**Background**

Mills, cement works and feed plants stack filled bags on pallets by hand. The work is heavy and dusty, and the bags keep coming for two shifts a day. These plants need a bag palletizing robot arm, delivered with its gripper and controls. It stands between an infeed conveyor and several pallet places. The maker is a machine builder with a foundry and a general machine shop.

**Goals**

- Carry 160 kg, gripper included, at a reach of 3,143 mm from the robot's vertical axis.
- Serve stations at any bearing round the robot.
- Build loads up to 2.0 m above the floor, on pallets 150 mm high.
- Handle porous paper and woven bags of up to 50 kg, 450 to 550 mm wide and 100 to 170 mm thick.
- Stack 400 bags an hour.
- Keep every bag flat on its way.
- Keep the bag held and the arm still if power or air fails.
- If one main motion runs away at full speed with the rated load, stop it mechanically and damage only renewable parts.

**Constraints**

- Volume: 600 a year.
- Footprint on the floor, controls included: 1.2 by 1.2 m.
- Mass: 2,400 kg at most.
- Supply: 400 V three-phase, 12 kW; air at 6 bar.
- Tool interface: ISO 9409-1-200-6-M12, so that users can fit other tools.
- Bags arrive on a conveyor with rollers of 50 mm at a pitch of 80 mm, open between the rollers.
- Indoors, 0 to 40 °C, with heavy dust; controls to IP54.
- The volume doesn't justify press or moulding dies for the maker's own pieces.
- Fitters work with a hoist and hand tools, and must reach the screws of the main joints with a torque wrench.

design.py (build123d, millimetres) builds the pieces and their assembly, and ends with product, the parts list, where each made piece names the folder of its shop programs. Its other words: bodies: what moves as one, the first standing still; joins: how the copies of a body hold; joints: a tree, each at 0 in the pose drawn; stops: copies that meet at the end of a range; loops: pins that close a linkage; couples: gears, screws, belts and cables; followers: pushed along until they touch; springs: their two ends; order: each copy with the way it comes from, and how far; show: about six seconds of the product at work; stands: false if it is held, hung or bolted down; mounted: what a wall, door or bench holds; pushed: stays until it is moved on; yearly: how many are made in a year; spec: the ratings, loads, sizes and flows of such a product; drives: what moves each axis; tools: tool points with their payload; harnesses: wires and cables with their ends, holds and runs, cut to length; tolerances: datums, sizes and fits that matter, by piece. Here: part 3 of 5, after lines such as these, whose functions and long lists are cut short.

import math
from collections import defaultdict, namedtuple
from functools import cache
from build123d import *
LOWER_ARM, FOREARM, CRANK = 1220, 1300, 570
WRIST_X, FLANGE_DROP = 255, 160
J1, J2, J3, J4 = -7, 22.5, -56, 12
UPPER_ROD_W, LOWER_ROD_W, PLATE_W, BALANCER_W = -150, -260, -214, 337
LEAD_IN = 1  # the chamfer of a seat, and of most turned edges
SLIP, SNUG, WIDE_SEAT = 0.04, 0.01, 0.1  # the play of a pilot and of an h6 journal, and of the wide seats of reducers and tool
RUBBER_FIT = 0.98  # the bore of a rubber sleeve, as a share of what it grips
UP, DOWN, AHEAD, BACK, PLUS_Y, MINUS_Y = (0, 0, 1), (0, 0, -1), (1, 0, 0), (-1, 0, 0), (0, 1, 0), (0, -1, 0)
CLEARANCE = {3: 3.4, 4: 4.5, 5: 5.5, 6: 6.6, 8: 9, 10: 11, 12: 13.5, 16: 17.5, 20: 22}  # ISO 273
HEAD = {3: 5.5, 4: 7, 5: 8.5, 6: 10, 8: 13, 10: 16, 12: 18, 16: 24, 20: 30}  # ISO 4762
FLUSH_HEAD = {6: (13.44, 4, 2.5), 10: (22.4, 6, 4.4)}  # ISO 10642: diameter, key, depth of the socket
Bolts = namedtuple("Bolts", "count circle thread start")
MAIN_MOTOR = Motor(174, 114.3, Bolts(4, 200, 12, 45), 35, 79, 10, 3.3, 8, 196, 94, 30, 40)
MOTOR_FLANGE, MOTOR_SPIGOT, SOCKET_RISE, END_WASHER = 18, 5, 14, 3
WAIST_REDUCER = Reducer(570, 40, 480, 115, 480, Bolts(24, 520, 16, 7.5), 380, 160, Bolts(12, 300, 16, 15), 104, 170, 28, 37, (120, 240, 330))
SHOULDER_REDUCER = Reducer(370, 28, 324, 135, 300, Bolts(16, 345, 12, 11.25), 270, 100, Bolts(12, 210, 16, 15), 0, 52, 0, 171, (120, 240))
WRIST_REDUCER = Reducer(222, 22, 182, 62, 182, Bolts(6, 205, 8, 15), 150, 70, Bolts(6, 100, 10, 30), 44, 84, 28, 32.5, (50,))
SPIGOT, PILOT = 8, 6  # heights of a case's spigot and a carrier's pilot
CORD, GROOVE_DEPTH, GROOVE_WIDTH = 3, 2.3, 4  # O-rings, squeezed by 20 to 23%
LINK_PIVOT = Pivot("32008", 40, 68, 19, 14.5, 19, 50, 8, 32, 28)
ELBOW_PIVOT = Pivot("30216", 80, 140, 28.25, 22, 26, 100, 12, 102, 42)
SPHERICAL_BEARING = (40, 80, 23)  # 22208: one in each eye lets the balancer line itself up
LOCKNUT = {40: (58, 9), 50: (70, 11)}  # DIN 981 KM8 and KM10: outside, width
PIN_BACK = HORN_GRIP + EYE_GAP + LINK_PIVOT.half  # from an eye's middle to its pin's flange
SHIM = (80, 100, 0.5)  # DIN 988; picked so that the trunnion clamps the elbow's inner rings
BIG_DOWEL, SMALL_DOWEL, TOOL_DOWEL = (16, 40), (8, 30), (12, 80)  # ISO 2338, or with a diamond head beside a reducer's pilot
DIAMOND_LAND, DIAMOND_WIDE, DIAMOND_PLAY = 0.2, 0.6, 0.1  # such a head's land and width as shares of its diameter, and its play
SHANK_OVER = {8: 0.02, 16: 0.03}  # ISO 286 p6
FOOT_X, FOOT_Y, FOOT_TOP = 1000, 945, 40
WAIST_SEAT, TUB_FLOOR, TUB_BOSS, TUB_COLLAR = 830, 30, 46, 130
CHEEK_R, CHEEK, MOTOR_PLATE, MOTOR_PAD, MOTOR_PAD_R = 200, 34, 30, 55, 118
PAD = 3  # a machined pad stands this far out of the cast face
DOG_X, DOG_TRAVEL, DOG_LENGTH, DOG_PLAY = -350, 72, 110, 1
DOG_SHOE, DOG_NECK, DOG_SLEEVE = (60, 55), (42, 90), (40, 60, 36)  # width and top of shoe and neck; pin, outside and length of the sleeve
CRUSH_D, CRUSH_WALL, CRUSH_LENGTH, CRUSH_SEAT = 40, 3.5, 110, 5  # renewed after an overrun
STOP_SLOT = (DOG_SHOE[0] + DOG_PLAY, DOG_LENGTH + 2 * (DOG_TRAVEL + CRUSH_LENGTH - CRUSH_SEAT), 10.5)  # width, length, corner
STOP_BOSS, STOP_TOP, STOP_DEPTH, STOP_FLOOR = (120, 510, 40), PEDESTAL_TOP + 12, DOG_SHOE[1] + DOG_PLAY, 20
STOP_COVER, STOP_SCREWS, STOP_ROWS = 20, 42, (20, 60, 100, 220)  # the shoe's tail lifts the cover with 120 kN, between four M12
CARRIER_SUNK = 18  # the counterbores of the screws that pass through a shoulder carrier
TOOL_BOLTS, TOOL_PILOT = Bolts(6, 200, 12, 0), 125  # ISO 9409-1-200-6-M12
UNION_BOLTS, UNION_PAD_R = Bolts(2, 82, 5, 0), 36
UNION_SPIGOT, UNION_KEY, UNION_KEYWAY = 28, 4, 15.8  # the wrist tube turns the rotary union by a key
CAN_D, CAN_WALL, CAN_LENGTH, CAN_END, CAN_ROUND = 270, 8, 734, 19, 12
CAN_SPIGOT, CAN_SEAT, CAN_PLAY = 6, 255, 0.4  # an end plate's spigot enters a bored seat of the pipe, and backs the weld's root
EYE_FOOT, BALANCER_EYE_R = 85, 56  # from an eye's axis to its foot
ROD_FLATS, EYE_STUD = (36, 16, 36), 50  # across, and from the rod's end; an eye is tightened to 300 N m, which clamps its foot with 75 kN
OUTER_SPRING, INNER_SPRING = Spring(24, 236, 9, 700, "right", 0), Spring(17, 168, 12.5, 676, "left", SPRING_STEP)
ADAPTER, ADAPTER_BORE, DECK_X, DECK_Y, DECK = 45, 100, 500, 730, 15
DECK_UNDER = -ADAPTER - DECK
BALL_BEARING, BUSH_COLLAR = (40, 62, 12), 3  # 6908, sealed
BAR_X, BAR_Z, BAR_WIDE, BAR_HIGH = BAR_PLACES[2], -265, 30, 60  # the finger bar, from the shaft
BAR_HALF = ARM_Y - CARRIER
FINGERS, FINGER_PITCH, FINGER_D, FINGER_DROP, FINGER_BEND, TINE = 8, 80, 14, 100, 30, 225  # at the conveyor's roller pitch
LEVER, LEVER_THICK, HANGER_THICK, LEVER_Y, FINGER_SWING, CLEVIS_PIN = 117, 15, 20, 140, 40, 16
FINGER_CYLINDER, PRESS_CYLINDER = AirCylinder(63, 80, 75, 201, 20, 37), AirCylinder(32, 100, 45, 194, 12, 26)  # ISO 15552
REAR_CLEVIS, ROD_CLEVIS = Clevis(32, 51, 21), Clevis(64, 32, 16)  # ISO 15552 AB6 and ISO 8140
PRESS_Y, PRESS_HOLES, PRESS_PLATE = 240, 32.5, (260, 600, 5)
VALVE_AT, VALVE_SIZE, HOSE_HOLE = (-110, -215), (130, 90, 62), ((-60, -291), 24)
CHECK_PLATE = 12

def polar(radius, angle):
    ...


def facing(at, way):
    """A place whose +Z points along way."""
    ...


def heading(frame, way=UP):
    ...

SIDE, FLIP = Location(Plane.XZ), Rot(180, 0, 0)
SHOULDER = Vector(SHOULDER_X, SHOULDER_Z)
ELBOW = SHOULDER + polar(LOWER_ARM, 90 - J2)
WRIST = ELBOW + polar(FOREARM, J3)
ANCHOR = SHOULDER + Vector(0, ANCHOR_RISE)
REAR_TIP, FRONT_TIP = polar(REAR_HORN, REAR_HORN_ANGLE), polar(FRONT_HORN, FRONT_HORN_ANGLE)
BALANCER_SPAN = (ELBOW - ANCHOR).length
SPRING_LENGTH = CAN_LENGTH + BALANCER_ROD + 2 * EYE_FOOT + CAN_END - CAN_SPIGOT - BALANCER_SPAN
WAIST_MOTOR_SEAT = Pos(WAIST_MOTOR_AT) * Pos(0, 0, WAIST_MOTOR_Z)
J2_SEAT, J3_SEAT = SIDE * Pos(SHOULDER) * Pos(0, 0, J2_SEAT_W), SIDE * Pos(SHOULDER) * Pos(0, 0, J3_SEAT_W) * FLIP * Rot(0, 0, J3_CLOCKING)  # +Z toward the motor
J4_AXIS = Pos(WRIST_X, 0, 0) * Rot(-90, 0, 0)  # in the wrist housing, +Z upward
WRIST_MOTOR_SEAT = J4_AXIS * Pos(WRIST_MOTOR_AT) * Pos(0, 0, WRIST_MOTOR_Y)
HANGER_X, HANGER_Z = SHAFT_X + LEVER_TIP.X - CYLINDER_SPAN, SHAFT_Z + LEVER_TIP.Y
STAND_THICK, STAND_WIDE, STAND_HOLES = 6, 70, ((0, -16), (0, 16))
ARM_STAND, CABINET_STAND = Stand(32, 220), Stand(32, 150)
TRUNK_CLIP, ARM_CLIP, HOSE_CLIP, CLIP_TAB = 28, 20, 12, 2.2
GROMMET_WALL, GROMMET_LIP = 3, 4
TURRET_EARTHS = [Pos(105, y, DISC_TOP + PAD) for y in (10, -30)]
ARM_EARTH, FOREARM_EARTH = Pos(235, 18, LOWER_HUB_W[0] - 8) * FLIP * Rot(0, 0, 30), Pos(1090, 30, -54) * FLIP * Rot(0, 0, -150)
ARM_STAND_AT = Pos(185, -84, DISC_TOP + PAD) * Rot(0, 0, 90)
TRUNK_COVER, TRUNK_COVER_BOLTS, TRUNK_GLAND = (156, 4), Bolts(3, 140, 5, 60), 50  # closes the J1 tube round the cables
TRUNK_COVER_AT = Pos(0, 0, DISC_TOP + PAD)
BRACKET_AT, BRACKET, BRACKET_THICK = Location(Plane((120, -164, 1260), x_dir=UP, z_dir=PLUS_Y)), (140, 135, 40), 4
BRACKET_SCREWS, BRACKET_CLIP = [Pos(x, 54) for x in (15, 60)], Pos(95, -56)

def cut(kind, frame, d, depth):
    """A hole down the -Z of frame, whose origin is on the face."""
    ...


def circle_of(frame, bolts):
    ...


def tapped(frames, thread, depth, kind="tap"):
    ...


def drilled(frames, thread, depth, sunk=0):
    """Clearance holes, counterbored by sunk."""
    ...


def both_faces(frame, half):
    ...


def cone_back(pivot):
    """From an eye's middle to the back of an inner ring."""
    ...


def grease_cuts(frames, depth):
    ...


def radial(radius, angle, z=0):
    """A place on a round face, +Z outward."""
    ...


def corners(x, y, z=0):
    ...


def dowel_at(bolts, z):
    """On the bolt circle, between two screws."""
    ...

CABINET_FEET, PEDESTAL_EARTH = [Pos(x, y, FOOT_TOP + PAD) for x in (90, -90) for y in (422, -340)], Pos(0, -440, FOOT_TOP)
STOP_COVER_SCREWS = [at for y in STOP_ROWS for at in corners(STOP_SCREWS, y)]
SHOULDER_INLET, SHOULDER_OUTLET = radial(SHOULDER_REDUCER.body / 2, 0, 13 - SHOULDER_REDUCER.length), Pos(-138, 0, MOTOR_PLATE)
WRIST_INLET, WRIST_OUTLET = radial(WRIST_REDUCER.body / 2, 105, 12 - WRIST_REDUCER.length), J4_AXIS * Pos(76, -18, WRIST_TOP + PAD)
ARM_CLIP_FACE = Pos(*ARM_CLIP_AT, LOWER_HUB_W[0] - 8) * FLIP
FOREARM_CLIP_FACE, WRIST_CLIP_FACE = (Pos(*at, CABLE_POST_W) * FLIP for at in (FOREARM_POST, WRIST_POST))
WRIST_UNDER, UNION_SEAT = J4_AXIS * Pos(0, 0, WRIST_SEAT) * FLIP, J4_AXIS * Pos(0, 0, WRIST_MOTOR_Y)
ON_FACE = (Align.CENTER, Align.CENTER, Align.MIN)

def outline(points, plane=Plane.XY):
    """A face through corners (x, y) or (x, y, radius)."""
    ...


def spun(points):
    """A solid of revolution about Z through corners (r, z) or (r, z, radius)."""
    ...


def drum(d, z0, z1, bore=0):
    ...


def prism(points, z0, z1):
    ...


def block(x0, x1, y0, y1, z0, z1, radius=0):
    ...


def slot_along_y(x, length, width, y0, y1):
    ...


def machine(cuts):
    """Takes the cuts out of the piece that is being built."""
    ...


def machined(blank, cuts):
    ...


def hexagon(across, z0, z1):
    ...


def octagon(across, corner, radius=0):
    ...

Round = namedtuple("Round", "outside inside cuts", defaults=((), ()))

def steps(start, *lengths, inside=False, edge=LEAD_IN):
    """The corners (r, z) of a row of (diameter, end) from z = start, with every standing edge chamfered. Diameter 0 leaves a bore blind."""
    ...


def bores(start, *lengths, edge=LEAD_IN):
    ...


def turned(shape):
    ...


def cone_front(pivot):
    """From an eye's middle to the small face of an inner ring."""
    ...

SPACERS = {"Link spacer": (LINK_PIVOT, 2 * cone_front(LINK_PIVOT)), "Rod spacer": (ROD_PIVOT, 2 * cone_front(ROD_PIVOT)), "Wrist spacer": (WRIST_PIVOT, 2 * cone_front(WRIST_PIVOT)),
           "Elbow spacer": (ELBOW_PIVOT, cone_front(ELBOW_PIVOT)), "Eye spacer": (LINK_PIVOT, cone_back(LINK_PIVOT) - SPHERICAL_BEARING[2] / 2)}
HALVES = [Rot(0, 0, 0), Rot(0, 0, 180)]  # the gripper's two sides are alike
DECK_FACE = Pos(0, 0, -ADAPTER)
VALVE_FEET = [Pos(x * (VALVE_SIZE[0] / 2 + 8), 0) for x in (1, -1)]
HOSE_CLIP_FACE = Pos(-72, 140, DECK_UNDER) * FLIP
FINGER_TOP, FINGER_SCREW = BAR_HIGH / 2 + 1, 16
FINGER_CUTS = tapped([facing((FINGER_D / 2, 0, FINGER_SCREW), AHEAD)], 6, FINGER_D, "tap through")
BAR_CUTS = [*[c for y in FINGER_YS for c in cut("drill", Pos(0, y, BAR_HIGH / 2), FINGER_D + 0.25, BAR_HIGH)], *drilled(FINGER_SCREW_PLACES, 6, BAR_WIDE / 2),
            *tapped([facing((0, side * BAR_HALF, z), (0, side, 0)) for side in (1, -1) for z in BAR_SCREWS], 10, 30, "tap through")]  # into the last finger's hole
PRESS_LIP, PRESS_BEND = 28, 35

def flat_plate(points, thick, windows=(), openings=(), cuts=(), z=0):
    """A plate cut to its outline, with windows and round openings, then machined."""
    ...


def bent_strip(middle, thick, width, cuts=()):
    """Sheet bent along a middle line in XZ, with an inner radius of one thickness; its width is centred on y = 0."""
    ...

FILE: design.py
def make_finger_bar():
    with BuildPart() as bar:
        Box(BAR_WIDE, 2 * BAR_HALF, BAR_HIGH)
        machine(BAR_CUTS)
    return bar.part


def make_finger():
    with BuildPart() as finger:
        with BuildLine(Plane.XZ) as path:
            FilletPolyline((0, FINGER_TOP), (0, -FINGER_DROP), (-TINE, -FINGER_DROP), radius=FINGER_BEND)
        with BuildSketch(Plane.XY.offset(FINGER_TOP)):
            Circle(FINGER_D / 2)
        sweep(path=path.line)
        chamfer([edge for face in finger.faces().filter_by(GeomType.PLANE) for edge in face.edges()], LEAD_IN)
        machine(FINGER_CUTS)
    return finger.part


def press_plate_line():
    half, z, lip = PRESS_PLATE[0] / 2, PRESS_PLATE[2] / 2, polar(PRESS_LIP, PRESS_BEND)
    return [(-half - lip.X, z + lip.Y), (-half, z), (half, z), (half + lip.X, z + lip.Y)]


PRESS_PLATE_SCREWS = [Pos(0, y) * FLIP for y in (PRESS_Y, -PRESS_Y)]  # flush, so that only the plate touches the bag
KEY_HOLE = 24  # a long key reaches the gripper's six mounting screws through these
PRESS_PLATE_CUTS = [*[c for at in PRESS_PLATE_SCREWS for c in cut("sink", at, CLEARANCE[6], PRESS_PLATE[2])],
                    *[c for at in circle_of(FLIP, TOOL_BOLTS) for c in cut("drill", at, KEY_HOLE, PRESS_PLATE[2])]]


def make_press_plate():
    return bent_strip(press_plate_line(), PRESS_PLATE[2], PRESS_PLATE[1], PRESS_PLATE_CUTS)


# ---------------------------------------------------------------- covers and cable stands
def oblong(x, y, radius):
    return [(a * x / 2, b * y / 2, radius) for a, b in ((1, 1), (-1, 1), (-1, -1), (1, -1))]


STOP_COVER_OUTLINE, STOP_COVER_SLOT = oblong(*STOP_BOSS), oblong(DOG_NECK[0] + 2 * DOG_PLAY, STOP_SLOT[1] - CRUSH_D, 6)
STOP_COVER_HOLES = drilled([at * FLIP for at in STOP_COVER_SCREWS], 12, STOP_COVER)
TRUNK_COVER_OUTLINE = octagon(TRUNK_COVER[0], 46, 70)
TRUNK_COVER_HOLES = [((0, 0), TRUNK_GLAND + 0.5)] + [(at.position, CLEARANCE[5]) for at in circle_of(Pos(), TRUNK_COVER_BOLTS)]
BRACKET_LINE = [(0, BRACKET_THICK / 2), (BRACKET[0] - BRACKET_THICK / 2, BRACKET_THICK / 2), (BRACKET[0] - BRACKET_THICK / 2, BRACKET[2])]
BRACKET_CUTS = [*drilled([at * FLIP for at in BRACKET_SCREWS], 6, BRACKET_THICK), *tapped([BRACKET_CLIP * FLIP], 6, BRACKET_THICK, "tap through"),
                *[c for x in (25, 60, 95) for y in (-30, 0, 30) for c in cut("drill", Pos(x, y) * FLIP, 12, BRACKET_THICK)]]


def make_stop_cover():
    return flat_plate(STOP_COVER_OUTLINE, STOP_COVER, [STOP_COVER_SLOT], cuts=STOP_COVER_HOLES)


def make_trunk_cover():
    return flat_plate(TRUNK_COVER_OUTLINE, TRUNK_COVER[1], openings=TRUNK_COVER_HOLES)


def make_cable_bracket():
    return bent_strip(BRACKET_LINE, BRACKET_THICK, BRACKET[1], BRACKET_CUTS)


def clip_reach(d):
    """From a P-clip's screw to its bundle."""
    return d / 2 + 10


def stand_line(stand):
    return [(-14, STAND_THICK / 2), (stand.reach - STAND_THICK / 2, STAND_THICK / 2), (stand.reach - STAND_THICK / 2, stand.height + 14)]


def stand_screw(stand):
    return Location(Plane((stand.reach, 10 - STAND_WIDE / 2, stand.height), x_dir=MINUS_Y, z_dir=AHEAD))


def stand_cuts(stand):
    return drilled([Pos(*hole, STAND_THICK) for hole in STAND_HOLES], 6, STAND_THICK) + tapped([stand_screw(stand)], 6, STAND_THICK, "tap through")


def cable_stand(stand):
    return bent_strip(stand_line(stand), STAND_THICK, STAND_WIDE, stand_cuts(stand))


def make_arm_stand():
    return cable_stand(ARM_STAND)


def make_cabinet_stand():
    return cable_stand(CABINET_STAND)


# ---------------------------------------------------------------- controller, in the pedestal's frame
CABINET_X, CABINET_Y, CABINET_HIGH, CABINET_SHEET, CABINET_FLOOR, CABINET_LIP = 200, (-320, 400), 520, 4, 10, 30
CABINET_Z, HOOD_MIDDLE = FOOT_TOP + PAD + CABINET_FLOOR, FOOT_TOP + 1 + CABINET_HIGH / 2
CABINET_MIDDLE, CABINET_HALF = sum(CABINET_Y) / 2, (CABINET_Y[1] - CABINET_Y[0]) / 2
Unit = namedtuple("Unit", "at turn size thread ribs ports sockets feet", defaults=((), (0,)))
SOCKET_COLUMNS, AIR_OUTLET = (-105, -35, 35, 105), (0, 55)
MOTOR_SOCKETS, ENCODER_SOCKETS, TOOL_SOCKET, EARTH_SOCKET = [(x, 225) for x in SOCKET_COLUMNS], [(x + 20, 285) for x in SOCKET_COLUMNS], (148, 255), (-150, 20)  # x, z on the amplifier's front
UNITS = {  # the amplifier's fins and sockets face a corridor from the left panel, and a fan across it
    "Servo amplifier": Unit((138, 205), -90, (330, 100, 330), 6, 12, 6, (*MOTOR_SOCKETS, *ENCODER_SOCKETS, TOOL_SOCKET, EARTH_SOCKET)),
    "Transformer": Unit((0, -206), 90, (180, 360, 310), 8, 0, 3, feet=(-120, 120)), "Contactor": Unit((-140, -66), 0, (64, 56, 95), 4, 2, 3),
    "Dump valve": Unit((-125, 94), 90, (64, 40, 80), 4, 0, 2, (AIR_OUTLET,)), "Power supply": Unit((128, -67), 0, (96, 45, 125), 4, 7, 3),
    "Main computer": Unit((116, -12), 0, (120, 40, 260), 4, 4, 5), "Battery box": Unit((-42, 322), 90, (96, 36, 150), 4, 0, 1),
}
SECOND_CONTACTOR = (-140, 4)
UNIT_FOOT, PORT_RISE = 4, 8
BOARD_AT, BOARD_SIZE, BOARD_HOLES, STANDOFF = (-128, 245), (110, 160, 1.6), (50, 75), 10
PANEL_SHEET, PANEL_INSET, PANEL_ROWS, GASKET = 2, 20, (-220, 0, 220), (10, 2)  # foam strip of 3, as it is squeezed
PANEL_SCREWS = [(x * (CABINET_X - PANEL_INSET), z) for x in (1, -1) for z in PANEL_ROWS]  # from a panel's middle
ROOF_Z, ROOF_HOLE, MAINS_CABLE = HOOD_MIDDLE + CABINET_HIGH / 2, 110, 14
RESISTOR_AT, RESISTOR, RESISTOR_LEAD = Pos(0, 270, CABINET_SHEET), (310, 150, 100), Pos(120, 0, -14) * FLIP  # on the roof, so that its heat stays outside
RESISTOR_FEET = corners(RESISTOR[0] / 2 + 10, RESISTOR[1] / 2 - 15)
ROOF_OPENINGS, ROOF_CUTS = [((0, 0), ROOF_HOLE), (tuple((RESISTOR_AT * RESISTOR_LEAD).position)[:2], 25.5)], tapped([RESISTOR_AT * at for at in RESISTOR_FEET], 4, CABINET_SHEET, "tap through")
MAIN_SWITCH_BLOCK, STOP_BUTTON_BLOCK = (30, 70), (18, 48)  # half width, depth
WALL_PARTS = {"Main switch": (-70, 440, 22.5), "Stop button": (60, 440, 22.5), "Mains gland": (-170, 480, 32.5), "Air bulkhead": (78, 260, 14.5),
              "Gate socket": (140, 480, 16.5), "Pendant socket": (215, 480, 25.5), "Operator socket": (290, 480, 25.5),
              "Fieldbus socket": (178, 530, 16.5), "Line socket": (253, 530, 25.5)}  # y, z, hole: in the rear wall
FANS_AT, HOOD_EARTH = [(-45, 300), (200, 300)], (365, 140)  # y, z: in the rear wall
OUTLETS_AT = [(CABINET_MIDDLE + y, 470) for y in (-240, -80, 80, 240)]  # in the front wall; 170 m3/h pass the filters at 110 Pa and carry 750 W away at 13 K
FAN, FAN_THICK, FAN_HOLES, VENT, FILTER = 120, 38, 105, 116, (150, 12)


def unit_place(unit, at=None):
    return Pos(*(at or unit.at), CABINET_Z) * Rot(0, 0, unit.turn)


def unit_feet(unit, frame):
    return [frame * Pos(side * (unit.size[0] / 2 + 10), y) for side in (1, -1) for y in unit.feet]


def unit_port(unit, k):
    return Pos((k - (unit.ports - 1) / 2) * unit.size[0] / unit.ports, 0, unit.size[2] + PORT_RISE)


def unit_socket(unit, x, z):
    return facing((x, -unit.size[1] / 2 - PORT_RISE, z), MINUS_Y)


CABINET_STAND_AT = Pos(-CABINET_STAND.reach - TRUNK_CLIP / 2 - 3, 0, CABINET_Z)
BOARD_POSTS = [Pos(*BOARD_AT, CABINET_Z) * at for at in corners(*BOARD_HOLES)]
EARTHS = {"mains": Pos(-40, -75, CABINET_Z), "hood": Pos(-120, 365, CABINET_Z), "amplifier": Pos(5, 355, CABINET_Z), "pedestal": Pos(0, -345, CABINET_Z)}
EARTH_SCREWS = {4: (5, 7), 6: (9, 10)}  # thread: length, across the flats
CABINET_OUTLINE = [(CABINET_X, CABINET_Y[0], 6), (CABINET_X, CABINET_Y[1], 6), (-CABINET_X, CABINET_Y[1], 6), (-CABINET_X, CABINET_Y[0], 6)]
FLOOR_INSIDE, FLOOR_SILL = CABINET_X - CABINET_SHEET, CABINET_X - CABINET_LIP - 0.5
FLOOR_HALF_OUTLINE = [(FLOOR_SILL, -358, 10), (FLOOR_SILL, CABINET_Y[0] + 5, 1), (FLOOR_INSIDE, CABINET_Y[0] + 5, 4),
                      (FLOOR_INSIDE, CABINET_Y[1] - 5, 4), (FLOOR_SILL, CABINET_Y[1] - 5, 1), (FLOOR_SILL, 440, 10)]
FLOOR_OUTLINE = FLOOR_HALF_OUTLINE + [(-x, y, r) for x, y, r in FLOOR_HALF_OUTLINE[::-1]]
HOOD_SCREWS = (-250, 0, 250)
HOOD_SCREW_PLACES = [[facing((side * (CABINET_X - CABINET_SHEET), CABINET_MIDDLE + y, CABINET_Z - CABINET_FLOOR / 2), (side, 0, 0)) for y in HOOD_SCREWS] for side in (1, -1)]
CABINET_FLOOR_CUTS = [
    *tapped(sum(HOOD_SCREW_PLACES, []), 5, 15),
    *drilled([at * Pos(0, 0, CABINET_FLOOR) for at in CABINET_FEET], 10, CABINET_FLOOR),
    *[c for unit in UNITS.values() for c in tapped(unit_feet(unit, unit_place(unit)), unit.thread, CABINET_FLOOR, "tap through")],
    *tapped(unit_feet(UNITS["Contactor"], unit_place(UNITS["Contactor"], SECOND_CONTACTOR)), 4, CABINET_FLOOR, "tap through"),
    *tapped([CABINET_STAND_AT * Pos(*hole) for hole in STAND_HOLES] + list(EARTHS.values()), 6, CABINET_FLOOR, "tap through"), *tapped(BOARD_POSTS, 3, CABINET_FLOOR, "tap through"),
]
CABINET_WALL_LINE = [(side * (CABINET_HALF - CABINET_SHEET / 2), z) for side, z in ((-1, CABINET_LIP), (-1, CABINET_SHEET / 2), (1, CABINET_SHEET / 2), (1, CABINET_LIP))]
WALL_SCREW_CUTS = [*tapped([facing((side * CABINET_HALF, z, PANEL_INSET), (side, 0, 0)) for side in (1, -1) for z in PANEL_ROWS], 4, CABINET_SHEET, "tap through"),
                   *drilled([Pos(y, CABINET_Z - CABINET_FLOOR / 2 - HOOD_MIDDLE, CABINET_SHEET) for y in HOOD_SCREWS], 5, CABINET_SHEET)]
WALL_FACE, FAN_SCREWS = Pos(-CABINET_MIDDLE, -HOOD_MIDDLE, CABINET_SHEET), corners(FAN_HOLES / 2, FAN_HOLES / 2)
INLET_CUTS, OUTLET_CUTS = ([c for middle in middles for c in cut("drill", WALL_FACE * Pos(*middle), VENT, CABINET_SHEET)]
                           + drilled([WALL_FACE * Pos(*middle) * at for middle in middles for at in FAN_SCREWS], 4, CABINET_SHEET) for middles in (FANS_AT, OUTLETS_AT))
CABINET_WALL_CUTS = WALL_SCREW_CUTS + OUTLET_CUTS
SWITCH_WALL_CUTS = [*WALL_SCREW_CUTS, *INLET_CUTS, *[c for y, z, d in WALL_PARTS.values() for c in cut("drill", WALL_FACE * Pos(y, z), d, CABINET_SHEET)],
                    *tapped([WALL_FACE * Pos(*HOOD_EARTH)], 4, CABINET_SHEET, "tap through")]
PANEL_BOTTOM, PANEL_TOP = CABINET_Z + 1 - HOOD_MIDDLE, CABINET_HIGH / 2 + CABINET_SHEET
PANEL_OUTLINE = [(x * (CABINET_X - 2), z, 6) for x, z in ((1, PANEL_TOP), (-1, PANEL_TOP), (-1, PANEL_BOTTOM), (1, PANEL_BOTTOM))]
PANEL_OPENINGS = [(at, CLEARANCE[4] + 0.7) for at in PANEL_SCREWS]


def make_cabinet_floor():
    return flat_plate(FLOOR_OUTLINE, CABINET_FLOOR, cuts=CABINET_FLOOR_CUTS, z=CABINET_Z - CABINET_FLOOR)


def make_cabinet_wall():
    return bent_strip(CABINET_WALL_LINE, CABINET_SHEET, CABINET_HIGH, CABINET_WALL_CUTS)


def make_switch_wall():
    return bent_strip(CABINET_WALL_LINE, CABINET_SHEET, CABINET_HIGH, SWITCH_WALL_CUTS)


def make_cabinet_roof():
    return flat_plate(CABINET_OUTLINE, CABINET_SHEET, openings=ROOF_OPENINGS, cuts=ROOF_CUTS)


def make_cabinet_panel():
    return flat_plate(PANEL_OUTLINE, PANEL_SHEET, openings=PANEL_OPENINGS)


def make_stop_board():
    x, y, thick = BOARD_SIZE
    return flat_plate([(a * x / 2, b * y / 2) for a, b in ((1, 1), (-1, 1), (-1, -1), (1, -1))], thick, openings=[(at, 3.2) for at in corners(*BOARD_HOLES)])


def make_panel_gasket():
    wide, thick = GASKET
    x, low = CABINET_X - 5, PANEL_BOTTOM - 1
    with BuildPart() as gasket:
        add(block(-x, x, low, PANEL_TOP, -thick, 0))
        add(block(wide - x, x - wide, low + wide, PANEL_TOP - wide, -thick, 0), mode=Mode.SUBTRACT)
    return gasket.part


def make_unit(unit):
    """A cased unit on a foot plate, with cooling slots in its front and its terminals on top."""
    x, y, z = unit.size
    with BuildPart() as case:
        add([block(-x / 2 - 18, x / 2 + 18, -y / 2, y / 2, 0, UNIT_FOOT, 3), block(-x / 2, x / 2, -y / 2, y / 2, UNIT_FOOT, z)])
        add([unit_port(unit, k) * block(-8, 8, -19, 19, -PORT_RISE, 0) for k in range(unit.ports)])
        for across, up in unit.sockets:
            add(block(across - 13, across + 13, -y / 2 - PORT_RISE, -y / 2, up - 9, up + 9))
        if unit.ribs:
            with Locations((0, -y / 2, 20)), GridLocations(x / (unit.ribs + 2), 1, unit.ribs, 1):
                Box(min(x / (2 * unit.ribs + 2), 12), y / 2, 0.55 * z, align=ON_FACE, mode=Mode.SUBTRACT)
        machine(drilled(unit_feet(unit, Pos(0, 0, UNIT_FOOT)), unit.thread, UNIT_FOOT))
    return case.part


def make_braking_resistor():
    """Wound elements in a slotted guard; its leads leave by a sealed neck under its terminal box."""
    x, y, z = RESISTOR
    with BuildPart() as guard:
        add([block(-x / 2 - 18, x / 2 + 18, -y / 2, y / 2, 0, UNIT_FOOT, 3), block(-x / 2, x / 2, -y / 2, y / 2, UNIT_FOOT, z), RESISTOR_LEAD * socket(25)])
        add(block(2 - x / 2, x / 2 - 70, 2 - y / 2, y / 2 - 2, UNIT_FOOT, z - 2), mode=Mode.SUBTRACT)
        with Locations((-35, 0, 20)), GridLocations(14, y, 16, 2):
            Box(4, y - 20, z, align=ON_FACE, mode=Mode.SUBTRACT)
        add([facing((1 - x / 2, side * y / 4, z / 2), AHEAD) * drum(45, 0, x - 60) for side in (1, -1)])
        machine(drilled([at * FLIP for at in RESISTOR_FEET], 4, UNIT_FOOT))
    return guard.part


FILTER_CUTS = tapped([at * FLIP for at in FAN_SCREWS], 4, FILTER[1], "tap through")


def make_air_filter():
    half, thick = FILTER[0] / 2, FILTER[1]
    with BuildPart() as frame:
        add(block(-half, half, -half, half, 0, thick, 6))
        Hole(VENT / 2)
        add([Pos(0, 9 * k, thick - 4) * Rot(-40, 0, 0) * block(4 - half, half - 4, -5, 5, -0.6, 0.6) for k in range(-5, 6)])
        machine(FILTER_CUTS)
    return frame.part


def make_fan():
    half = FAN / 2
    with BuildPart() as fan:
        add(block(-half, half, -half, half, 0, FAN_THICK, 6))
        Hole(half - 2)
        add([drum(44, 0, FAN_THICK - 2), block(-half, half, -3, 3, 0, 3), block(-3, 3, -half, half, 0, 3)])
        add([Rot(0, 0, 360 * k / 7) * Pos(0, 0, FAN_THICK / 2) * Rot(35, 0, 0) * block(16, half - 5, -13, 13, -1, 1) for k in range(7)])
        machine(drilled([at * FLIP for at in FAN_SCREWS], 4, FAN_THICK))
    return fan.part


def make_earth_screw(d):
    length, across = EARTH_SCREWS[d]
    with BuildPart() as stud:
        add([drum(d, -length, 0), drum(across + 2, 0, 1), hexagon(across, 1, 1 + 0.7 * d)])
    return stud.part


def make_standoff():
    with BuildPart() as post:
        add([hexagon(5.5, 0, STANDOFF), drum(3, -6, 0)])
        add(drum(3, STANDOFF - 7, STANDOFF), mode=Mode.SUBTRACT)
    return post.part


def make_bellows():
    """Leads the cables from the roof, in which its groove sits, to the collar under the J1 tube."""
    wall, r, cuff, top = 3, ROOF_HOLE / 2, RUBBER_FIT * TUB_COLLAR / 2, WAIST_SEAT - TUB_BOSS - ROOF_Z
    folds = [(cuff - 12 * (k % 2), 20 + (top - 24) * k / 16) for k in range(17)]
    outside = [(r + 5, -3), (r + 5, 0), (r, 0), (r, CABINET_SHEET), (r + 5, CABINET_SHEET), *((x + wall, z) for x, z in folds), (cuff + wall, top + 13)]
    return spun([*outside, (cuff, top + 13), *folds[::-1], (r - wall, CABINET_SHEET), (r - wall, -3)])


# Each wall part is a head that goes in from outside, where z > 0, and a back that screws onto its neck
def make_stop_button():
    return spun([(0, -16), (11, -16), (11, 0), (15, 0), (15, 18), (20, 20), (20, 32, 8), (0, 32)])


def make_main_switch():
    with BuildPart() as handle:
        add([drum(22, -16, 0), block(-32, 32, -32, 32, 0, 8, 5), drum(48, 8, 18), block(-26, 26, -6, 6, 18, 36, 4)])
    return handle.part


def make_switch_block(half, deep):
    with BuildPart() as back:
        add(block(-half, half, -half, half, -deep, -CABINET_SHEET, 3))
        add(drum(22, -18, 0), mode=Mode.SUBTRACT)
    return back.part


def make_wall_fitting(thread, bore):
    with BuildPart() as fitting:
        add([drum(thread, -15, 0), hexagon(thread + 5, 0, 6), spun([(0, 6), (thread / 2, 6), (thread / 2, 6 + 0.7 * thread, thread / 8), (0, 6 + 0.7 * thread)])])
        Hole(bore / 2)
    return fitting.part


def make_wall_socket(thread):
    with BuildPart() as shell:
        add([drum(thread, -15, 0), hexagon(thread + 4, 0, 4), drum(thread - 2, 4, 14, thread - 5), drum(thread - 8, 4, 13)])
    return shell.part


def make_wall_nut(thread):
    with BuildPart() as nut:
        add(hexagon(thread + 5, -CABINET_SHEET - 5, -CABINET_SHEET))
        add(drum(thread, -10, 0), mode=Mode.SUBTRACT)
    return nut.part


# ---------------------------------------------------------------- standard parts
def make_screw(thread, length):
    """ISO 4762."""
    r, head, edge = thread / 2, HEAD[thread] / 2, thread / 10
    with BuildPart() as screw:
        add(spun([(0, -length), (r - edge, -length), (r, edge - length), (r, 0), (head, 0), (head, thread - edge), (head - edge, thread), (0, thread)]))
        add(hexagon(round(0.83 * thread * 2) / 2, 0.45 * thread, thread), mode=Mode.SUBTRACT)
    return screw.part


def make_set_screw(d, length):
    with BuildPart() as screw:
        add(spun([(0, -length), (d / 2 - 0.6, -length), (d / 2, 0.6 - length), (d / 2, 0), (0, 0)]))
        add(hexagon(d / 2, -0.4 * length, 0), mode=Mode.SUBTRACT)
    return screw.part


def make_flush_screw(thread, length):
    """ISO 10642."""
    r, edge, (head, key, socket) = thread / 2, thread / 10, FLUSH_HEAD[thread]
    with BuildPart() as screw:
        add(spun([(0, -length), (r - edge, -length), (r, edge - length), (r, r - head / 2), (head / 2, 0), (0, 0)]))
        add(hexagon(key, -socket, 0), mode=Mode.SUBTRACT)
    return screw.part


def make_locknut(pivot):
    outside, width = LOCKNUT[pivot.bore]
    with BuildPart() as nut:
        add(spun([(pivot.bore / 2, 0), (outside / 2 - 4, 0), (outside / 2, 2.5), (outside / 2, width), (pivot.bore / 2, width)]))
        with PolarLocations(outside / 2, 4):
            Box(5, 6, 2 * width, mode=Mode.SUBTRACT)
    return nut.part


def raceway(pivot, z):
    """The radius of a taper bearing's outer raceway, z from the outer ring's back."""
    section = (pivot.outside - pivot.bore) / 2
    return pivot.outside / 2 - 0.42 * section + z * math.tan(math.radians(14))


def make_cup(pivot):
    r = pivot.outside / 2
    return spun([(raceway(pivot, 0), 0), (r - 1, 0), (r, 1), (r, pivot.cup), (raceway(pivot, pivot.cup), pivot.cup)])


def make_cone(pivot):
    """The inner ring with its caged rollers."""
    r, section = pivot.bore / 2, (pivot.outside - pivot.bore) / 2
    front, low, high = pivot.width - pivot.cone, 2.5, pivot.cup + 1
    rollers = [(r + 0.25 * section, low + 1), (raceway(pivot, low) - 0.04, low), (raceway(pivot, high) - 0.04, high), (r + 0.45 * section, high + 1.5)]
    return spun([(r, front), (r + 0.25 * section, front), *rollers, (r + 0.45 * section, pivot.width), (r + 1, pivot.width), (r, pivot.width - 1)])


def make_seal(shaft, outside, width):
    """DIN 3760 A; its lip faces +Z."""
    r, room = shaft / 2, (outside - shaft) / 2
    section = [(1, 0), (1, 1), (0.75, 1), (0.75, 0.3), (0.3, 0.3), (0.35, 0.9), (0.15, 0.95), (0, 0.75), (0, 0.65), (0.15, 0.3), (0.15, 0)]
    return spun([(r + a * room, b * width) for a, b in section])


def make_pivot_seal(pivot):
    return make_seal(pivot.land, pivot.outside, pivot.seal)


def ball_track(play):
    """The outside of a ball bearing's inner ring with its row of balls, which run in a groove of the outer ring."""
    bore, outside, width = BALL_BEARING
    pitch, ball = (bore + outside) / 4 + play, 3
    return [(pitch, 0), (pitch, width / 2 - ball), (pitch + ball, width / 2 - 1), (pitch + ball, width / 2 + 1), (pitch, width / 2 + ball), (pitch, width)]


def make_ball_bearing_inner_ring():
    return spun([(BALL_BEARING[0] / 2, 0), *ball_track(0), (BALL_BEARING[0] / 2, BALL_BEARING[2])])


def make_ball_bearing_outer_ring():
    return turned(Round(steps(0, BALL_BEARING[1:], edge=0.3), ball_track(0.05)))


def roller_track(play):
    """The outside of a spherical roller bearing's two rows of rollers, about its middle."""
    _, outside, width = SPHERICAL_BEARING
    with BuildPart() as track:
        Sphere(outside / 2 - 3.5 + play)
        add(drum(outside, -width / 2, width / 2), mode=Mode.INTERSECT)
    return track.part


def make_spherical_bearing_inner_ring():
    bore, outside, width = SPHERICAL_BEARING
    with BuildPart() as ring:
        add(roller_track(0))
        add([face * drum(outside, -1.5, 0, bore + 9) for face in both_faces(Pos(), width / 2)], mode=Mode.SUBTRACT)
        Hole(bore / 2)
    return ring.part


def make_spherical_bearing_outer_ring():
    """With a groove and a hole for grease."""
    _, outside, width = SPHERICAL_BEARING
    with BuildPart() as ring:
        add(turned(Round(steps(-width / 2, (outside, width / 2)))))
        add([roller_track(0.04), drum(outside + 1, -2.5, 2.5, outside - 2), radial(outside / 2, 90) * drum(3, -6, 0)], mode=Mode.SUBTRACT)
    return ring.part


def make_shim():
    bore, outside, thick = SHIM
    return drum(outside - 0.3, 0, thick, bore + 0.2)


def make_dog_sleeve():
    pin, outside, length = DOG_SLEEVE
    return spun([(RUBBER_FIT * pin / 2, 0), (outside / 2, 0, 2), (outside / 2, length, 2), (RUBBER_FIT * pin / 2, length)])


def make_end_washer(motor):
    return drum(motor.shaft + 12, 0, END_WASHER, CLEARANCE[motor.tip_thread])


def make_eye_stud():
    return turned(Round(steps(-EYE_STUD / 2, (20, EYE_STUD / 2), edge=1.5)))


def make_dowel(d, length):
    return turned(Round(steps(0, (d, length), edge=d / 10)))


def make_diamond_dowel(d, length):
    """Its head bears on two lands only: it sets the angle, and leaves the centring to the pilot beside it."""
    r = d / 2
    relief = [(DIAMOND_LAND * r, r), (DIAMOND_WIDE * r, 0), (DIAMOND_LAND * r, -r), (d, -r), (d, r)]
    with BuildPart() as pin:
        add(turned(Round(steps(0, (d + SHANK_OVER[d], length / 2), (d - DIAMOND_PLAY, length), edge=d / 10))))
        add([Rot(0, 0, angle) * prism(relief, length / 2, length) for angle in (0, 180)], mode=Mode.SUBTRACT)
    return pin.part


def make_o_ring(spigot):
    with BuildPart() as ring:
        Torus(o_ring_bore(spigot) / 2 + CORD / 2, CORD / 2)
    return ring.part


def o_ring_bore(spigot):
    return round(spigot) + 3

def o_ring_groove(spigot, z0):
    middle = o_ring_bore(spigot) + CORD
    return drum(middle + GROOVE_WIDTH, z0, z0 + GROOVE_DEPTH, middle - GROOVE_WIDTH)


def make_grease_nipple():
    with BuildPart() as nipple:
        add(spun([(0, -5.5), (3, -5.5), (3, 3), (2.2, 6), (3.25, 8), (2, 10.5), (0, 10.5)]))
        add(hexagon(7, 0, 3))
    return nipple.part


def make_grease_plug():
    with BuildPart() as plug:
        add([drum(6, -6, 0), drum(10, 0, 1), hexagon(8, 1, 5)])
    return plug.part


def make_grommet(length, width, wall):
    """Lines a port of that length and width in a cast wall, whose middle is z = 0."""
    with BuildPart() as grommet:
        for grown, half, mode in ((GROMMET_LIP, wall / 2 + GROMMET_WALL, Mode.ADD), (2 * GROMMET_LIP, wall / 2, Mode.SUBTRACT), (0, wall / 2, Mode.ADD), (-GROMMET_WALL, wall, Mode.SUBTRACT)):
            add(Rot(90, 0, 0) * slot_along_y(0, length + 2 * grown, width + 2 * grown, -half, half), mode=mode)
        fillet(grommet.edges().group_by(Axis.Z)[0] + grommet.edges().group_by(Axis.Z)[-1], GROMMET_WALL - 1)
    return grommet.part


def make_p_clip(d):
    """The screw is at the origin, and the bundle runs along Y."""
    with BuildPart() as clip:
        with BuildSketch(Plane.XZ):
            add(outline([(8, 0), (8, CLIP_TAB), (-clip_reach(d), CLIP_TAB), (-clip_reach(d), 0)]))
            with Locations((-clip_reach(d), d / 2 + 3)):
                Circle(d / 2 + 2.8)
                Circle(d / 2, mode=Mode.SUBTRACT)
        extrude(amount=7.5, both=True)
        Hole(3.2)
    return clip.part


# ---------------------------------------------------------------- motors: z = 0 is the flange's face, the shaft points to -Z, the sockets to +X
def regular_octagon(across, radius):
    return octagon(across, across / 2 * (1 - math.tan(math.pi / 8)), radius)


def power_socket(motor):
    return facing((motor.square / 2 + SOCKET_RISE, 0, motor.body - 45), AHEAD)


def encoder_socket(motor):
    return facing((motor.square / 2 - 7 + SOCKET_RISE, 0, motor.body + 24), AHEAD)


def socket(d, height=SOCKET_RISE):
    """A round socket whose mouth is at z = 0."""
    return drum(d, -height - 1, 0)


def make_motor_stator(motor):
    half, air = motor.square / 2, 0.25 * motor.square
    with BuildPart() as stator:
        add(prism(octagon(motor.square, 9), 0, MOTOR_FLANGE))
        add(prism(regular_octagon(motor.square - 2, 8), MOTOR_FLANGE, motor.body))
        add([drum(motor.spigot - SLIP, -MOTOR_SPIGOT, 0), power_socket(motor) * socket(motor.socket)])
        add([drum(2 * half + 30, z, z + 2, motor.square - 6) for z in (42, motor.body - 70)], mode=Mode.SUBTRACT)  # the joints of the end shields
        add([drum(motor.shaft + 10.06, -MOTOR_SPIGOT, motor.body), drum(2 * air + 2, 36, motor.body - 66), drum(0.7 * motor.square, motor.body - 42, motor.body), o_ring_groove(motor.spigot, 0)], mode=Mode.SUBTRACT)
        machine(drilled(circle_of(Pos(0, 0, MOTOR_FLANGE), motor.bolts), motor.bolts.thread, MOTOR_FLANGE))
    return stator.part


def make_motor_rotor(motor):
    tip = FLIP * Pos(0, 0, motor.shaft_length)
    with BuildPart() as rotor:
        add(turned(Round(steps(-motor.shaft_length, (motor.shaft, -MOTOR_SPIGOT - 1), (motor.shaft + 10, 36.1), (motor.square / 2, motor.body - 66.1), (motor.shaft + 10, motor.body - 2), (12, motor.body + 20)))))
        add(block(0, motor.shaft / 2 + 3, 0.02 - motor.key / 2, motor.key / 2 - 0.02, 4 - motor.shaft_length, -12))
        machine(tapped([tip], motor.tip_thread, 20))
    return rotor.part


def make_motor_brake(motor):
    return turned(Round(steps(motor.body - 42, (0.7 * motor.square, motor.body - 16), (0.55 * motor.square, motor.body - 10), (0.7 * motor.square, motor.body)), bores(motor.body - 42, (motor.shaft + 12, motor.body))))


def make_motor_encoder(motor):
    return drum(0.45 * motor.square, motor.body, motor.body + 32, 12.4)


def make_motor_cap(motor):
    """Held by four screws that stand in flutes."""
    top, screws = motor.body + motor.cap, circle_of(Pos(0, 0, motor.body + motor.cap - 22), Bolts(4, motor.square - 26, 5, 45))
    with BuildPart() as cap:
        add(prism(regular_octagon(motor.square - 14, 22), motor.body, top))
        fillet(cap.edges().group_by(Axis.Z)[-1], 12)
        add(encoder_socket(motor) * socket(15))
        add(prism(regular_octagon(motor.square - 22, 18), motor.body, top - 8) - [at * drum(17, -motor.cap, 30) for at in screws], mode=Mode.SUBTRACT)
        add([at * Rot(0, 0, 45 + 90 * k) * block(-6, 20, -6, 6, 0, 30, 5) for k, at in enumerate(screws)], mode=Mode.SUBTRACT)
        add([at * make_screw(5, 4) for at in screws])
    return cap.part


def make_motor_cover(motor):
    top = motor.body + motor.cap + motor.cover
    return spun([(0, top - motor.cover), (67, top - motor.cover), (65, top, 8), (0, top)])


# ---------------------------------------------------------------- reducers: z = 0 is the case's mounting face, the output faces -Z
def main_bearings(reducer, play):
    """The carrier's outside: it runs in two angular-contact bearings, with the cycloid discs between them."""
    r, deep = reducer.carrier / 2 + play, reducer.length
    swell = 0.3 * (reducer.body - reducer.carrier)
    return [(r, -deep), (r, -0.86 * deep - play), (r + swell, -0.72 * deep - play), (r + swell, -0.28 * deep + play), (r, -0.14 * deep + play), (r, SPIGOT)]


def make_reducer_case(reducer):
    outside = steps(4 - reducer.length, (reducer.body - SLIP, -reducer.thick), (reducer.flange, 0), (reducer.spigot - SLIP, SPIGOT))
    with BuildPart() as case:
        add(turned(Round(outside, cuts=reducer_case_cuts(reducer))))
        add([spun([(0, -reducer.length), *main_bearings(reducer, 0.04), (0, SPIGOT)]), o_ring_groove(reducer.spigot, -GROOVE_DEPTH)], mode=Mode.SUBTRACT)
    return case.part


def reducer_case_cuts(reducer):
    places, thread = circle_of(Pos(), reducer.bolts), reducer.bolts.thread
    if reducer is WAIST_REDUCER:
        return tapped(places, thread, reducer.thick, "tap through") + cut("dowel", dowel_at(reducer.bolts, 0), BIG_DOWEL[0], BIG_DOWEL[1] / 2)
    return drilled(places, thread, reducer.thick) + grease_cuts([WRIST_INLET if reducer.hollow else SHOULDER_INLET], (reducer.body - reducer.carrier) / 2 + 1)


def reducer_carrier_cuts(reducer):
    bolts, face = reducer.out_bolts, FLIP * Pos(0, 0, reducer.length)
    if reducer is WRIST_REDUCER:
        return tapped(circle_of(face, bolts), bolts.thread, 22) + cut("dowel", face * dowel_at(bolts, 0), SMALL_DOWEL[0], SMALL_DOWEL[1] / 2 + 1)
    cuts = drilled(circle_of(Pos(0, 0, SPIGOT - 2), bolts), bolts.thread, reducer.length + SPIGOT, CARRIER_SUNK)
    if reducer is WAIST_REDUCER:
        cuts += cut("dowel", face * dowel_at(bolts, 0), BIG_DOWEL[0], BIG_DOWEL[1] / 2 + 1)
        cuts += cut("drill", face * Pos(0, bolts.circle / 2), 8, reducer.length + SPIGOT)
    return cuts


def input_outline(reducer, play=0):
    """The outside of a hollow reducer's input gear, from its foot to its shoulder, 8 below the case's face."""
    r, foot = reducer.hub / 2 + play, -0.4 * reducer.length - play
    return [(r + 6, foot), (r + 6, play - 8), (r, play - 8)]


def ring_level(reducer, d):
    """The face of the carrier, or of its pilot, in which an O-ring lies."""
    return -reducer.length - PILOT * (d < reducer.pilot)


def make_reducer_carrier(reducer):
    pilot, top, bore = (reducer.pilot - SLIP) / 2, SPIGOT - 2, reducer.hollow / 2
    if reducer.hollow:
        room = input_outline(reducer, 0.04)
        inside = [(room[-1][0], top), *room[::-1], (bore, room[0][1])]
    else:
        inside = [(reducer.hub / 2 + 0.5, top), (reducer.hub / 2 + 0.5, -62), (0, -62)]
    outside = main_bearings(reducer, 0)[:-1] + [(reducer.carrier / 2, top)]
    end = -reducer.length - PILOT
    with BuildPart() as carrier:
        add(spun([(bore, end), (pilot - 1, end), (pilot, end + 1), (pilot, -reducer.length), *outside, *inside]))
        add([o_ring_groove(d, ring_level(reducer, d)) for d in reducer.rings], mode=Mode.SUBTRACT)
        machine(reducer_carrier_cuts(reducer))
    return carrier.part


def reducer_input_cuts(reducer, gears):
    return tapped(circle_of(Pos(0, 0, reducer.hub_top), gears.bolts), gears.bolts.thread, 18)


def make_reducer_input(reducer, gears):
    bore, side, top = reducer.hollow / 2, input_outline(reducer), reducer.hub_top
    return machined(spun([(bore, side[0][1]), *side, (reducer.hub / 2, top), (gears.pilot / 2, top), (gears.pilot / 2, top + 8), (bore, top + 8)]), reducer_input_cuts(reducer, gears))


def make_shoulder_input():
    """The input gear that comes with a shoulder reducer, in the motor's frame."""
    tip = -MAIN_MOTOR.shaft_length
    with BuildPart() as gear:
        add(turned(Round(steps(tip - 32, (SHOULDER_REDUCER.hub, -MOTOR_SPIGOT - 1)), bores(tip - 32, (15, tip - 8), (CLEARANCE[8], tip - 1), (MAIN_MOTOR.shaft + SLIP / 2, -MOTOR_SPIGOT - 1), edge=0.5))))
        add(block(0, MAIN_MOTOR.shaft / 2 + MAIN_MOTOR.key_rise, -MAIN_MOTOR.key / 2, MAIN_MOTOR.key / 2, tip + 2, 0), mode=Mode.SUBTRACT)
    return gear.part


# ---------------------------------------------------------------- air
UNION_PORTS = [facing((y, 44, 30), PLUS_Y) for y in (-11, 11)]  # air, signals
UNION_TAILS = [Pos(x, 0, -30) * FLIP for x in (-6, 7)]
VALVE_PORTS = [Pos(x, y, -DECK) * FLIP for x in (-42, -14, 14, 42) for y in (-25, 0, 25)][:11]
VALVE_INLET = facing((-50, -VALVE_SIZE[1] / 2 - 12, 18), MINUS_Y)
CIRCLIP_GROOVE, CIRCLIP = 15.2, 1  # DIN 471 16 x 1
SWITCH_LEAD = Pos(FINGER_CYLINDER.square / 2 + 7, -20, 48) * FLIP
SWITCH_SCREW, SWITCH_HIGH, SWITCH_GRUB = facing(SWITCH_LEAD.position + (3, 0, 26), AHEAD), 16, (3, 12)  # its point bears on the slot's floor
SWITCH_CUTS = tapped([SWITCH_SCREW], SWITCH_GRUB[0], SWITCH_HIGH, "tap through")


def make_rotary_union_stator():
    with BuildPart() as stator:
        add(turned(Round(steps(0, (96, 6), (66, 48)), bores(0, (30.08, 10), (40, 30), (30.08, 42), (0, 48)), drilled(circle_of(Pos(0, 0, 6), UNION_BOLTS), 5, 6))))
        add([at * socket(15, 16) for at in UNION_PORTS])
    return stator.part


def make_rotary_union_rotor():
    with BuildPart() as rotor:
        add(turned(Round(steps(-22, (UNION_SPIGOT - 0.2, -1), (30, 10.1), (39, 29.9), (30, 41)))))
        add(block(0, UNION_KEYWAY - 0.3, 0.05 - UNION_KEY / 2, UNION_KEY / 2 - 0.05, -20, -4))
        add([at * socket(10, 8) for at in UNION_TAILS])
    return rotor.part


def make_valve_terminal():
    """Finger valve and press valve each stand on a plate with two piloted check valves, which shut the air in the cylinders when the supply is vented."""
    x, y, z = VALVE_SIZE
    with BuildPart() as terminal:
        add([block(-x / 2 - 16, x / 2 + 16, -y / 2, y / 2, 0, 6, 4), block(-x / 2, x / 2, -y / 2, y / 2, 6, 28), block(x / 2 - 34, x / 2, -y / 2, y / 2, 28, z, 3)])
        for k in (2 - x / 2, 48 - x / 2):
            add([block(k, k + 42, 2 - y / 2, y / 2 - 2, 28, 28 + CHECK_PLATE, 3), block(k + 2, k + 40, 6 - y / 2, y / 2 - 6, 28 + CHECK_PLATE, z, 3)])
        add([at * socket(14, DECK) for at in VALVE_PORTS] + [VALVE_INLET * socket(14, 12)])
        machine(drilled([at * Pos(0, 0, 6) for at in VALVE_FEET], 5, 6))
    return terminal.part


def air_ports(cylinder):
    return [facing((0, cylinder.square / 2 + 12, z), PLUS_Y) for z in (16, cylinder.body - 16)]


def air_barrel(cylinder):
    """z = 0 is the rear face; the rod comes out at +Z and the ports face +Y."""
    half = cylinder.square / 2
    with BuildPart() as barrel:
        add([block(-half, half, -half, half, z, z + 30, 5) for z in (0, cylinder.body - 30)])
        add(prism(octagon(cylinder.square - 3, 7), 30, cylinder.body - 30))
        add([at * socket(12, 12) for at in air_ports(cylinder)] + [drum(cylinder.rod + 18, cylinder.body, cylinder.body + 16)])
        add([drum(cylinder.bore, 40, 64 + cylinder.stroke), drum(cylinder.rod + 0.08, 50, cylinder.body + 16)], mode=Mode.SUBTRACT)
    return barrel.part


def air_piston(cylinder):
    with BuildPart() as piston:
        add([drum(cylinder.bore - 0.08, 40, 64), drum(cylinder.rod, 64, cylinder.body + cylinder.stand_out)])
    return piston.part


def clevis(sizes, root):
    """A fork that stands on z = 0."""
    reach, wide, slot = sizes
    with BuildPart() as fork:
        add(block(-16, 16, -wide / 2, wide / 2, 0, reach + 18, 3))
        add([block(-20, 20, -slot / 2, slot / 2, root, reach + 20), Pos(0, 0, reach) * Rot(90, 0, 0) * drum(CLEVIS_PIN, -wide, wide)], mode=Mode.SUBTRACT)
    return fork.part


def switch_slot(z0, z1):
    """The T-slot along a barrel, in which a switch's foot is clamped by its grub screw."""
    x, y = FINGER_CYLINDER.square / 2 - 1.5, SWITCH_LEAD.position.Y
    half = [(0, 2.5), (-1.5, 2.5), (-1.5, 3.2), (-4.5, 3.2)]
    return prism([(x + a, y + b) for a, b in half] + [(x + a, y - b) for a, b in half[::-1]], z0, z1)


def make_finger_cylinder():
    half = FINGER_CYLINDER.square / 2 - 1
    with BuildPart() as cylinder:
        add([air_barrel(FINGER_CYLINDER), block(-half, half, -half, half, -10, 0, 5), FLIP * clevis(REAR_CLEVIS, 10)])
        add(switch_slot(30, FINGER_CYLINDER.body - 30), mode=Mode.SUBTRACT)
    return cylinder.part


def make_finger_piston():
    shoulder = FINGER_CYLINDER.body + FINGER_CYLINDER.stand_out
    with BuildPart() as piston:
        add([air_piston(FINGER_CYLINDER), Pos(0, 0, shoulder) * clevis(ROD_CLEVIS, 32)])
    return piston.part


def make_cylinder_switch():
    x, y, z = SWITCH_LEAD.position
    with BuildPart() as switch:
        add([block(x - 8.5, x + 3, y - 4, y + 4, z, z + 32, 1), switch_slot(z, z + 32)])
        machine(SWITCH_CUTS)
    return switch.part


def circlip_level(sizes):
    return -sizes.wide / 2 - CIRCLIP - 0.1


def make_clevis_pin(sizes):
    z, d = circlip_level(sizes), CLEVIS_PIN - 0.06
    return turned(Round(steps(z - 4, (d, z - 0.1), (CIRCLIP_GROOVE, z + CIRCLIP), (d, sizes.wide / 2), (22, sizes.wide / 2 + 4))))


def make_circlip():
    with BuildPart() as ring:
        add(drum(CIRCLIP_GROOVE + 4.4, 0, CIRCLIP, CIRCLIP_GROOVE))
        add(block(0, 15, -1, 1, 0, CIRCLIP), mode=Mode.SUBTRACT)
    return ring.part


PRESS_PISTON_CUTS = tapped([Pos(0, 0, PRESS_CYLINDER.body + PRESS_CYLINDER.stand_out)], 6, 14)
PRESS_CYLINDER_CUTS = tapped([FLIP * at for at in corners(PRESS_HOLES / 2, PRESS_HOLES / 2)], 6, 16)


def make_press_cylinder():
    return machined(air_barrel(PRESS_CYLINDER), PRESS_CYLINDER_CUTS)


def make_press_piston():
    return machined(air_piston(PRESS_CYLINDER), PRESS_PISTON_CUTS)


# ---------------------------------------------------------------- assembly
PLACES, BODIES, SCREWS, CLAMPS = defaultdict(list), defaultdict(list), set(), {}
JOINS, JOINTS, LOOPS, COUPLES, DRIVES, ORDER = [], [], [], [], [], []


def link(at, angle, w=0):
    return SIDE * Pos(at) * Pos(0, 0, w) * Rot(0, 0, angle)


BASE = Rot(0, 0, -J1)
LOWER, FORE, CRANKED = link(SHOULDER, 90 - J2), link(ELBOW, J3), link(SHOULDER, 180 + J3)
DRIVE_ROD = link(SHOULDER + polar(CRANK, 180 + J3), 90 - J2)
PLATE, HAND = link(ELBOW, 0), link(WRIST, 0)
LOWER_ROD, UPPER_ROD = link(SHOULDER + REAR_TIP, 90 - J2, LOWER_ROD_W), link(ELBOW + FRONT_TIP, J3, UPPER_ROD_W)
BALANCER_LEAN = -math.degrees(math.asin((ELBOW - ANCHOR).X / BALANCER_SPAN))
CAN_EYE, ROD_EYE = link(ELBOW, BALANCER_LEAN, BALANCER_W), link(ANCHOR, BALANCER_LEAN + 180, BALANCER_W)
CAN_TOP = CAN_EYE * Rot(-90, 0, 0) * Pos(0, 0, -EYE_FOOT - CAN_END)
CAN_BOTTOM = CAN_TOP * Pos(0, 0, -CAN_LENGTH)
SPRINGS = {"Balancer spring": OUTER_SPRING, "Inner balancer spring": INNER_SPRING}
SPRING_FOOT = CAN_BOTTOM * Pos(0, 0, CAN_SPIGOT)
SPRING_TOP = SPRING_FOOT * Pos(0, 0, SPRING_LENGTH)
TOOL = HAND * J4_AXIS * Pos(0, 0, -FLANGE_DROP) * Rot(0, 0, J4)
MOTORS = {"J1": WAIST_MOTOR_SEAT, "J2": J2_SEAT * Pos(0, 0, MOTOR_PAD) * Rot(0, 0, 180), "J3": J3_SEAT * Pos(0, 0, MOTOR_PAD) * Rot(0, 0, 180), "J4": HAND * WRIST_MOTOR_SEAT}
VALVES, UNION_ROTOR = TOOL * DECK_FACE * Pos(*VALVE_AT), HAND * UNION_SEAT * Rot(0, 0, J4)
FINGER_CYLINDERS = [TOOL * half * Location(Plane((HANGER_X + REAR_CLEVIS.reach, LEVER_Y, HANGER_Z), x_dir=UP, z_dir=AHEAD)) for half in HALVES]
PRESS_CYLINDERS = [TOOL * Pos(0, y, DECK_UNDER) * FLIP * Rot(0, 0, turn) for y, turn in ((PRESS_Y, 90), (-PRESS_Y, 0))]
ON_WALL = {name: BASE * Location(Plane((-CABINET_X, y, z), x_dir=MINUS_Y, z_dir=BACK)) for name, (y, z, _) in WALL_PARTS.items()}
*FAN_PLACES, HOOD_EARTH_PLACE = (BASE * Location(Plane((CABINET_SHEET - CABINET_X, *at), x_dir=PLUS_Y, z_dir=AHEAD)) for at in (*FANS_AT, HOOD_EARTH))
OUTLET_PLACES, ROOF = [BASE * Location(Plane((CABINET_X - CABINET_SHEET, *at), x_dir=MINUS_Y, z_dir=BACK)) for at in OUTLETS_AT], BASE * Pos(0, 0, ROOF_Z)
LUG = Pos(0, 0, 1)  # the ring terminal under an earth screw
TRUNK_GLAND_AT = TRUNK_COVER_AT * Pos(0, 0, TRUNK_COVER[1])
CLIPS = {
    "cabinet": BASE * CABINET_STAND_AT * stand_screw(CABINET_STAND), "bracket": BRACKET_AT * BRACKET_CLIP * FLIP * Rot(0, 0, -90),
    "shoulder": ARM_STAND_AT * stand_screw(ARM_STAND) * Rot(0, 0, 195), "lower arm": LOWER * ARM_CLIP_FACE * Rot(0, 0, 78),
    "forearm": FORE * FOREARM_CLIP_FACE * Rot(0, 0, 120), "wrist": HAND * WRIST_CLIP_FACE * Rot(0, 0, 90), "deck": TOOL * HOSE_CLIP_FACE,
}
BONDS = {**{f"turret earth {k}": ("Turret-1", at) for k, at in enumerate(TURRET_EARTHS, 1)}, "lower arm earth": ("Lower arm-1", LOWER * ARM_EARTH), "forearm earth": ("Forearm-1", FORE * FOREARM_EARTH)}


def put(name, body, at):
    PLACES[name].append(at)
    BODIES[body].append(f"{name}-{len(PLACES[name])}")
    return BODIES[body][-1]


def step(copies, way, travel):
    return {"put": [copies] if isinstance(copies, str) else list(copies), "from": [round(v, 5) for v in way], "travel": travel}


def fit(order, name, body, at, travel, way=UP, pressed_in=None):
    """Places a copy that comes from way, in its own frame."""
    copy = put(name, body, at)
    order.append(step(copy, heading(at, way), travel))
    if pressed_in:
        JOINS.append([copy, pressed_in, "press"])
    return copy


def bench(name, body, at):
    """Starts a group that is built aside."""
    copy = put(name, body, at)
    return copy, [{"put": [copy]}]


def bring(order, name, group, *path):
    order += [{"group": name, "steps": group}, {"put": ["@" + name], "path": [[round(v, 4) for v in move] for move in path]}]


def screw(order, thread, length, body, places, lift=0):
    """Class 12.9, tightened to torque, with medium threadlocker."""
    SCREWS.add((thread, length))
    order.append(step([put(f"Screw M{thread}x{length}", body, at * Pos(0, 0, lift)) for at in places], heading(places[0]), length + 2))


def come_round(order, *moves):
    """The last step's way in begins with more straight moves."""
    last = order[-1]
    order[-1] = {"put": last["put"], "path": [[round(v, 4) for v in move] for move in (Vector(last["from"]) * last["travel"], *moves)]}


def hinge(name, on, moves, at, **more):
    JOINTS.append({"name": name, "type": "hinge", "on": on, "moves": moves, "at": at.position, "axis": heading(at), **more})


def close_loop(first, second, at):
    LOOPS.append({"between": [first, second], "at": at.position, "axis": heading(at)})


def nipples(order, body, frame, places):
    for at in places:
        fit(order, "Grease nipple", body, frame * at, 10)


def dowel(order, size, body, at, holder, way=UP):
    fit(order, "Dowel {}x{}".format(*size), body, at, size[1], way, holder)


def bearings(order, at, pivot, eye, eye_body, pin_body, sealed=(0, 1)):
    """A pair of taper bearings with their spacer and seals. The lips face outward and let old grease out; the elbow's face inward, and drive it through the rollers."""
    name = next(name for name, (known, _) in SPACERS.items() if known is pivot)
    for place in both_faces(at, 0) if pivot is ELBOW_PIVOT else [at * Pos(0, 0, -cone_front(pivot))]:
        fit(order, name, pin_body, place, pivot.half + 25)
    for side, face in enumerate(both_faces(at, pivot.half)):
        back = face * Pos(0, 0, -pivot.seat)
        cup, cone = put(f"Cup {pivot.number}", eye_body, back), put(f"Cone {pivot.number}", pin_body, back)
        order.append(step([cup, cone], heading(face), pivot.seat + 5))
        JOINS.append([cup, eye, "press"])
        if side in sealed:
            place, way = (face * FLIP, DOWN) if pivot is ELBOW_PIVOT else (face * Pos(0, 0, -pivot.seal), UP)
            fit(order, f"Seal {pivot.land}", eye_body, place, 15, way, eye)


def close_eye(order, at, pivot, cap, eye, eye_body, pin_body):
    """The locknut and cap of an overhung eye."""
    fit(order, f"Locknut M{pivot.bore}", pin_body, at * Pos(0, 0, cone_back(pivot)), 20)
    fit(order, cap, eye_body, at * Pos(0, 0, pivot.half), 30, UP, eye)


def link_pin(group, eye, body):
    """Goes into its eye on the bench. A collet holds it for the locknut, and a ring anvil backs the eye for the cap."""
    fit(group, "Link pin", body, eye * Pos(0, 0, -PIN_BACK), 2 * LINK_PIVOT.half + 8, DOWN)
